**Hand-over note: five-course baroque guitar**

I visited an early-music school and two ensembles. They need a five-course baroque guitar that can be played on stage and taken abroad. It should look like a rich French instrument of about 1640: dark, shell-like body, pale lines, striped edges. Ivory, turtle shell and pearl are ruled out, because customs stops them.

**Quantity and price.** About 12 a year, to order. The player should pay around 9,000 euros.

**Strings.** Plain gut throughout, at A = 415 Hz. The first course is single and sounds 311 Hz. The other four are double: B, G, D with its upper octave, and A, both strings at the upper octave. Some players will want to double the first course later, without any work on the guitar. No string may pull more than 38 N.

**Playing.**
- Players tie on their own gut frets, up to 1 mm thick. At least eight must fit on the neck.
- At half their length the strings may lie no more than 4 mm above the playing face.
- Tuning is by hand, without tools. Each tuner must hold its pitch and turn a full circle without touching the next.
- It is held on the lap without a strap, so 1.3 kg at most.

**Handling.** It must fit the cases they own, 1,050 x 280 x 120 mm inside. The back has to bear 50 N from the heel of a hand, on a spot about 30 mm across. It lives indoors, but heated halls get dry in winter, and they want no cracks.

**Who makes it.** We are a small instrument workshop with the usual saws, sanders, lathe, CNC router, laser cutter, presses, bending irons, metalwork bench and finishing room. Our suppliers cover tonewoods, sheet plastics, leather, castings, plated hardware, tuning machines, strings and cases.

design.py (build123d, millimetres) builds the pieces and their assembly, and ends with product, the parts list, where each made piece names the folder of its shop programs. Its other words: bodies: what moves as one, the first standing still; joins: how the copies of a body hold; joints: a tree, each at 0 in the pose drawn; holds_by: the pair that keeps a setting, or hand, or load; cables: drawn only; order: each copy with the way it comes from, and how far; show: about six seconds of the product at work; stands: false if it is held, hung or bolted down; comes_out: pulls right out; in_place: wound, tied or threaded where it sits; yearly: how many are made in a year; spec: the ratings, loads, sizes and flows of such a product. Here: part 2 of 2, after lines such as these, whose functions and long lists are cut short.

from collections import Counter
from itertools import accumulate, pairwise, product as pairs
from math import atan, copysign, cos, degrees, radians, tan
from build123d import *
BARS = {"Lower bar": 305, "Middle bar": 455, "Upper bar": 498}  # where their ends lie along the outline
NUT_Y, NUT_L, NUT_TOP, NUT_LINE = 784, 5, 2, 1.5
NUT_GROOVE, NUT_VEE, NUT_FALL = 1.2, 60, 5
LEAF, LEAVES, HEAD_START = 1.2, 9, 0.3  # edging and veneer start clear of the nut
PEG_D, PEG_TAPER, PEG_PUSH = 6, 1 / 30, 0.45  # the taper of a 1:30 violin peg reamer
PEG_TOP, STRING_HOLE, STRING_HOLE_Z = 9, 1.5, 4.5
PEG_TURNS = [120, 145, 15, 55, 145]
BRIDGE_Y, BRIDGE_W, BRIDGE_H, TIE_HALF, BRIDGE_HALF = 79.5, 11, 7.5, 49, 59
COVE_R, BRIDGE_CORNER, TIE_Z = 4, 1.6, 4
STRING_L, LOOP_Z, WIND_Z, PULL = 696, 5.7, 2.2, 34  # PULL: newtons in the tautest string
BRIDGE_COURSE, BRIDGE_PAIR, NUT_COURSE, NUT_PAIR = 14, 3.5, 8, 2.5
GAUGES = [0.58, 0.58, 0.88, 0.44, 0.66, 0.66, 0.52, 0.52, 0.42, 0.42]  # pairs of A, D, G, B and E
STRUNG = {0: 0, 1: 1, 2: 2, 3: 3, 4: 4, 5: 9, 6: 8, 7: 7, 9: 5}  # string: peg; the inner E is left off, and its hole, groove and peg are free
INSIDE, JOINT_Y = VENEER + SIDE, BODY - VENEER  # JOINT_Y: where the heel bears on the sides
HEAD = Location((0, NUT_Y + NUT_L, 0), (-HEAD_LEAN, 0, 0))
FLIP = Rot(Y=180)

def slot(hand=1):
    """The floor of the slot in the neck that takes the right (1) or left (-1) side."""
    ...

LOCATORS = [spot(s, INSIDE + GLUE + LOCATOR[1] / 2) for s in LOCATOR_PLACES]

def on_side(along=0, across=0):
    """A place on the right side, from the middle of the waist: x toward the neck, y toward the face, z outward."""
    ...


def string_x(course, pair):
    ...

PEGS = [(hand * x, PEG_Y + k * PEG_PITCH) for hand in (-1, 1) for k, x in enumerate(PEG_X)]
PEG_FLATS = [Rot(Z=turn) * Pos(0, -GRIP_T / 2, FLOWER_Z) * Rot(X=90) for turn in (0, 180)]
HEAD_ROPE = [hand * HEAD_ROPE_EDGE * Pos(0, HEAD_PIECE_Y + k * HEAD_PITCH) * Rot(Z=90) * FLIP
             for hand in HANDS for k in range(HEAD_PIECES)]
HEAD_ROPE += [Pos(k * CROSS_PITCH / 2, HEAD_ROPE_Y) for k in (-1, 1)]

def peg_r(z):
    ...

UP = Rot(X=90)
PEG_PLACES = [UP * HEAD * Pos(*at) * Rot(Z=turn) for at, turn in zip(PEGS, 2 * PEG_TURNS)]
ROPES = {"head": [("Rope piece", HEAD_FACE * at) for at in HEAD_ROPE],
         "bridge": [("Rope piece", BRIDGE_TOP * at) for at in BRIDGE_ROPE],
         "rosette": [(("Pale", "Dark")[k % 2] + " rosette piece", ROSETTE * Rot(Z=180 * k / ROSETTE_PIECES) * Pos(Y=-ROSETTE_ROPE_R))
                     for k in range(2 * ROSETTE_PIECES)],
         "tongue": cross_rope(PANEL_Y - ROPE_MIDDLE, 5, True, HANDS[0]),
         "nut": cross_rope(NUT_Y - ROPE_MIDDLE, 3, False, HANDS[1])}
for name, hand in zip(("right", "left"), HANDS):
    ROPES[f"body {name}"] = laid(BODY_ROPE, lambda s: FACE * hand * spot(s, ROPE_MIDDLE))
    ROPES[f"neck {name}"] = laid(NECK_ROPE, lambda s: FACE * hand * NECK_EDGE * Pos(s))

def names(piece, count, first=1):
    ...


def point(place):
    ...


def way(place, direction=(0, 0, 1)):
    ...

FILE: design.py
def string(k, peg):
    x, groove, d = string_x(BRIDGE_COURSE, BRIDGE_PAIR)[k], string_x(NUT_COURSE, NUT_PAIR)[k], GAUGES[k]
    rear, front, over, nut = BRIDGE_Y - BRIDGE_W / 2, BRIDGE_Y + BRIDGE_W / 2, BRIDGE_H + d, NUT_TOP - NUT_GROOVE + d
    knot, edge = Vector(x, NUT_Y - STRING_L, LOOP_Z), Vector(groove, NUT_Y, nut)
    shank, hand = HEAD * Pos(*PEGS[peg]), copysign(1, PEGS[peg][0])
    r, wound = (PEG_D + d) / 2, 360 + (90 - hand * PEG_TURNS[peg % 5]) % 180
    turns = [shank * Rot(Z=-hand * wound * n / 6) * Pos(-hand * r, 0, WIND_Z + (STRING_HOLE_Z - WIND_Z) * n / 6) for n in range(7)]
    leave = edge + (0, NUT_L, -NUT_L * tan(radians(NUT_FALL)))
    path = [(knot, (0, -1, 1)), ((x, front, over), (0, -1, 0)), ((x, rear, over), (0, -1, -0.3)), ((x, rear - 1, LOOP_Z), (0, 0, -1)),
            ((x, rear, TIE_Z), (0, 1, 0)), ((x, front, TIE_Z), (0, 1, 0)), (knot, edge - knot), (edge, edge - knot),
            (leave, turns[0].position - leave), *[(at.position, way(at, (0, 1, 0))) for at in turns]]
    through = [["guitar", point(UP * Pos(at)), way(UP, Vector(heading).normalized())] for at, heading in path]
    hole = [f"peg {peg + 1}", point(PEG_PLACES[peg] * Pos(Z=STRING_HOLE_Z)), way(UP * turns[-1], (hand, 0, 0))]
    return {"d": d, "finish": "#d8b87c plastic", "through": [*through, hole]}


def put(piece, count=1, source=(0, -1, 0), travel=30, first=1):
    return {"put": names(piece, count, first), "from": source, "travel": travel}


def put_pair(piece, source, travel=30, first=1, count=1):
    """On the right side, then on the left."""
    return [put(piece, count, (hand * source[0], *source[1:]), travel, first + k * count) for k, hand in enumerate((1, -1))]


def lay(*runs):
    """The ivory pieces of each rope, and the ebony between them."""
    return [{"put": ROPE_NAMES[run][k::2], "from": (0, -1, 0), "travel": 10} for run in runs for k in (0, 1)]


def one_by_one(parts, sources, travel=10):
    return [{"put": parts[:1]}, *[{"put": [part], "from": source, "travel": travel} for part, source in zip(parts[1:], sources)]]


EBONY, SHELL, IVORY = ("rosewood", "#17120f ebony"), ("acetate", "#74200c plastic"), ("acetate", "#f3ecd6 plastic")
MATERIALS = {
    ("spruce", "#a9772f spruce"): ["Soundboard"],
    ("spruce", "spruce"): [*BARS, "Cleat", "Locating cleat", "Lining right", "Lining left", "Tail block", "Buttress"],
    ("maple", "maple"): ["Side right", "Side left", "Wedge"],
    ("maple", "#4f1a0e varnish"): ["Neck"],
    ("plywood", "#33200f varnish"): ["Back"],  # sealed inside, as the veneer seals it outside
    ("card", "#9c7f45 card"): ["Rose"],
    ("acetate", "#17120f plastic"): ["Dark purfling", "Dark tongue line", "Dark ring", "Nut line"],
    EBONY: ["Head", "Head veneer", "Dark edging", "Peg", "Fingerboard", "Dark rope piece", "Dark bout piece", "Dark rosette piece",
            "Dark rope end", "Bridge", "Bridge inlay", "Scroll", "Lozenge border", "Centre lozenge", "Small lozenge"],
    SHELL: ["Shell right", "Shell left", "Rising panel", "Falling panel", "Back veneer"],
    IVORY: ["Pale edging", "Outer head line", "Inner head line", "Plaque", "Nut", "Peg tip", "Peg line", "Quatrefoil", "Large quatrefoil",
            "Vine", "Fingerboard line", "Rope piece", "Pale bout piece", "Pale rosette piece", "Pale rope end", "Pale purfling",
            "Pale tongue line", "Pale ring", "Edge line", "Stringing right", "Stringing left", "Bridge line", "Dot"]}
PIECES = {name: {"folder": name.lower().replace(" ", "_"), "material": material, "finish": finish}
          for (material, finish), group in MATERIALS.items() for name in group}
for hand in ("right", "left"):
    PIECES[f"Shell {hand}"]["flexible"] = PIECES[f"Stringing {hand}"]["flexible"] = True
    PIECES[f"Twine {hand}"] = {"bought": "hemp twine 4 mm, soaked in glue", "material": "fabric", "finish": "#6b5330 fabric", "grams": 8}

RIBS, LOCATING = ["Side right-1", "Side left-1"], len(LOCATORS)
HEAD_UP, WAIST_OUT, BEHIND = way(UP * HEAD), way(UP * on_side()), (0, 1, 0)
WAIST_INLAYS = {"Rising panel": 2, "Falling panel": 2, "Lozenge border": 2, "Centre lozenge": 1, "Large quatrefoil": 1,
                "Small lozenge": 4, "Quatrefoil": 4}  # copies on each side
EDGINGS = [[f"{('Pale', 'Dark')[k % 2]} edging-{k - k % 2 + n}" for k in range(LEAVES)] for n in (1, 2)]  # from the face to the back
GLUED = [  # the nut has only a dab of glue, and the strings hold it down
    (["Neck-1"], ["Head-1", "Head veneer-1", "Nut-1", "Fingerboard line-1", "Fingerboard-1", "Vine-1", "Soundboard-1", "Back-1", *RIBS,
                  *names("Wedge", 2)]),
    (["Head-1"], ["Head veneer-1", "Outer head line-1", "Inner head line-1", "Plaque-1", *EDGINGS[0], *EDGINGS[1]]),
    *[([a], [b]) for stack in EDGINGS for a, b in pairwise(["Head veneer-1", *stack])],
    (["Tail block-1"], ["Soundboard-1", "Back-1", *RIBS, "Buttress-1"]),
    (["Soundboard-1"], [*RIBS, "Twine right-1", "Twine left-1", *[f"{name}-1" for name in BARS], *names("Locating cleat", 2 * LOCATING),
                        "Rose-1", "Dark ring-1", "Pale ring-1", "Dark tongue line-1", "Pale tongue line-1", *names("Dark purfling", 2),
                        *names("Pale purfling", 2), *names("Edge line", 2), "Bridge-1", *names("Scroll", 2), *names("Dot", 14)]),
    (["Back-1"], [*RIBS, "Lining right-1", "Lining left-1", "Back veneer-1", "Buttress-1"]),
    (["Bridge-1"], ["Bridge line-1", "Bridge inlay-1"]), (["Nut-1"], ["Nut line-1"])]
for k, hand in enumerate(("right", "left")):
    GLUED += [([RIBS[k]], [f"{piece} {hand}-1" for piece in ("Twine", "Lining", "Shell", "Stringing")]),
              *[([RIBS[k]], names(piece, n, k * n + 1)) for piece, n in {"Wedge": 1, "Cleat": 3, "Locating cleat": LOCATING, **WAIST_INLAYS}.items()]]
    GLUED += [([f"{name}-1"], [f"Cleat-{3 * k + n + 1}"]) for n, name in enumerate(BARS)]
ROPE_NAMES, so_far = {run: [] for run in ROPES}, Counter()

for run in ROPES:
    for kind, at in ROPES[run]:
        so_far[kind] += 1
        ROPE_NAMES[run].append(f"{kind}-{so_far[kind]}")
        bed = {"head": "Head-1", "bridge": "Bridge-1"}.get(run, "Neck-1" if at.position.Z > JOINT_Y else "Soundboard-1")
        GLUED.append(([bed], ROPE_NAMES[run][-1:]))
PEG_PARTS = [[f"Peg-{k + 1}", f"Peg tip-{k + 1}", *names("Peg line", 2, 2 * k + 1), *names("Quatrefoil", 2, 2 * k + 9)] for k in range(len(PEGS))]
GLUED += [(parts[:1], parts[1:]) for parts in PEG_PARTS]

product = {
    "name": "Five-course baroque guitar",
    "yearly": 12,
    "stands": False,
    "pieces": PIECES,
    "bodies": {"guitar": ["Neck-1"], **{f"peg {k + 1}": parts for k, parts in enumerate(PEG_PARTS)}},
    "joins": [[piece, bed, "glue"] for group in GLUED for bed, piece in pairs(*group)],
    "joints": [{"name": f"peg {k + 1}", "type": "turn-slide", "on": "guitar", "moves": f"peg {k + 1}", "at": point(at), "axis": HEAD_UP,
                "range": {"slide": [-25, 0]}, "comes_out": True, "holds_by": [f"Peg-{k + 1}", "Head-1"]}  # it turns without end
               for k, at in enumerate(PEG_PLACES)],
    "cables": [string(k, peg) for k, peg in STRUNG.items()],

    "order": [
        {"put": ["Neck-1"]},
        *[put(piece, 1, HEAD_UP) for piece in ("Head", "Head veneer", "Outer head line", "Inner head line", "Plaque")],
        put("Rope piece", len(HEAD_ROPE), HEAD_UP),
        *[step for stack, x in zip(EDGINGS, (1, -1)) for step in (
            {"group": f"edging {x:+}", "steps": one_by_one(stack[::-1], [HEAD_UP] * LEAVES)},
            {"put": [f"@edging {x:+}"], "from": (x, 0, 0), "travel": 20})],
        put("Side right", 1, (1, 0, 0), 60), put("Side left", 1, (-1, 0, 0), 60),
        *put_pair("Wedge", way(UP * slot(), (0, 0, -1)), 110), put("Tail block", 1, BEHIND, 100),
        {"group": "top", "steps": [  # the bridge is clamped on while the board still lies flat
            {"put": ["Soundboard-1"]}, put("Dark ring"), put("Pale ring"), *lay("rosette"),
            put("Bridge"), put("Bridge line"), put("Bridge inlay"), {"put": ROPE_NAMES["bridge"], "from": (0, -1, 0), "travel": 10},
            *[put(piece, 1, BEHIND) for piece in ("Rose", *BARS)], put("Locating cleat", 2 * LOCATING, BEHIND)]},
        {"put": ["@top"], "from": (0, -1, 0), "travel": 40},
        {"put": ["Twine right-1", "Twine left-1"], "in_place": "threaded"},  # laid in wet, under the bars' ends
        *[put(piece, count, BEHIND, 100) for piece, count in (("Cleat", 6), ("Buttress", 1), ("Lining right", 1), ("Lining left", 1))],
        {"group": "back", "steps": [{"put": ["Back-1"]}, put("Back veneer", 1, BEHIND)]},
        {"put": ["@back"], "from": BEHIND, "travel": 30},
        *[put(f"{piece} {hand}", 1, (x, 0, 0), 130) for hand, x in (("right", 1), ("left", -1)) for piece in ("Shell", "Stringing")],
        *[step for piece, count in WAIST_INLAYS.items() for step in put_pair(piece, WAIST_OUT, count=count)],
        *[step for piece in ("Edge line", "Dark purfling", "Pale purfling") for step in put_pair(piece, (0, -1, 0))],
        *[put(piece) for piece in ("Dark tongue line", "Pale tongue line", "Fingerboard line", "Fingerboard", "Vine")],
        *lay("tongue", "nut", "neck right", "neck left", "body right", "body left"),
        put("Scroll", 2), put("Dot", 14), put("Nut"), put("Nut line"),
        *[step for k, (at, parts) in enumerate(zip(PEG_PLACES, PEG_PARTS)) for step in (
            {"group": f"peg {k + 1}", "steps": one_by_one(parts, [way(at * face) for face in (Location(), FLIP, FLIP, *PEG_FLATS)], 20)},
            {"put": [f"@peg {k + 1}"], "from": way(at, (0, 0, -1)), "travel": 30})]],
    "show": [{"move": {f"peg {k}.turn": angle for k, angle in turns.items()}, "seconds": 1.5}
             for turns in ({6: -360}, {8: -270, 9: -270}, {10: -270, 5: 270, 4: 270, 3: 270}, {2: 360, 1: 360})],
    "spec": {"size": [246, None, 937], "grams": 1120,
             "loads": [{"on": "Bridge-1", "newtons": PULL * len(GAUGES), "way": (0, 0, 1), "at": (0, -LOOP_Z, BRIDGE_Y)},
                       *[{"on": f"Peg-{k + 1}", "newtons": PULL, "way": way(UP * HEAD, (0, -1, 0)),  # on the shank's inner flank
                          "at": point(UP * HEAD * Pos(x, y) * Pos(-copysign(peg_r(WIND_Z), x), 0, WIND_Z))} for k, (x, y) in enumerate(PEGS)]]},
}
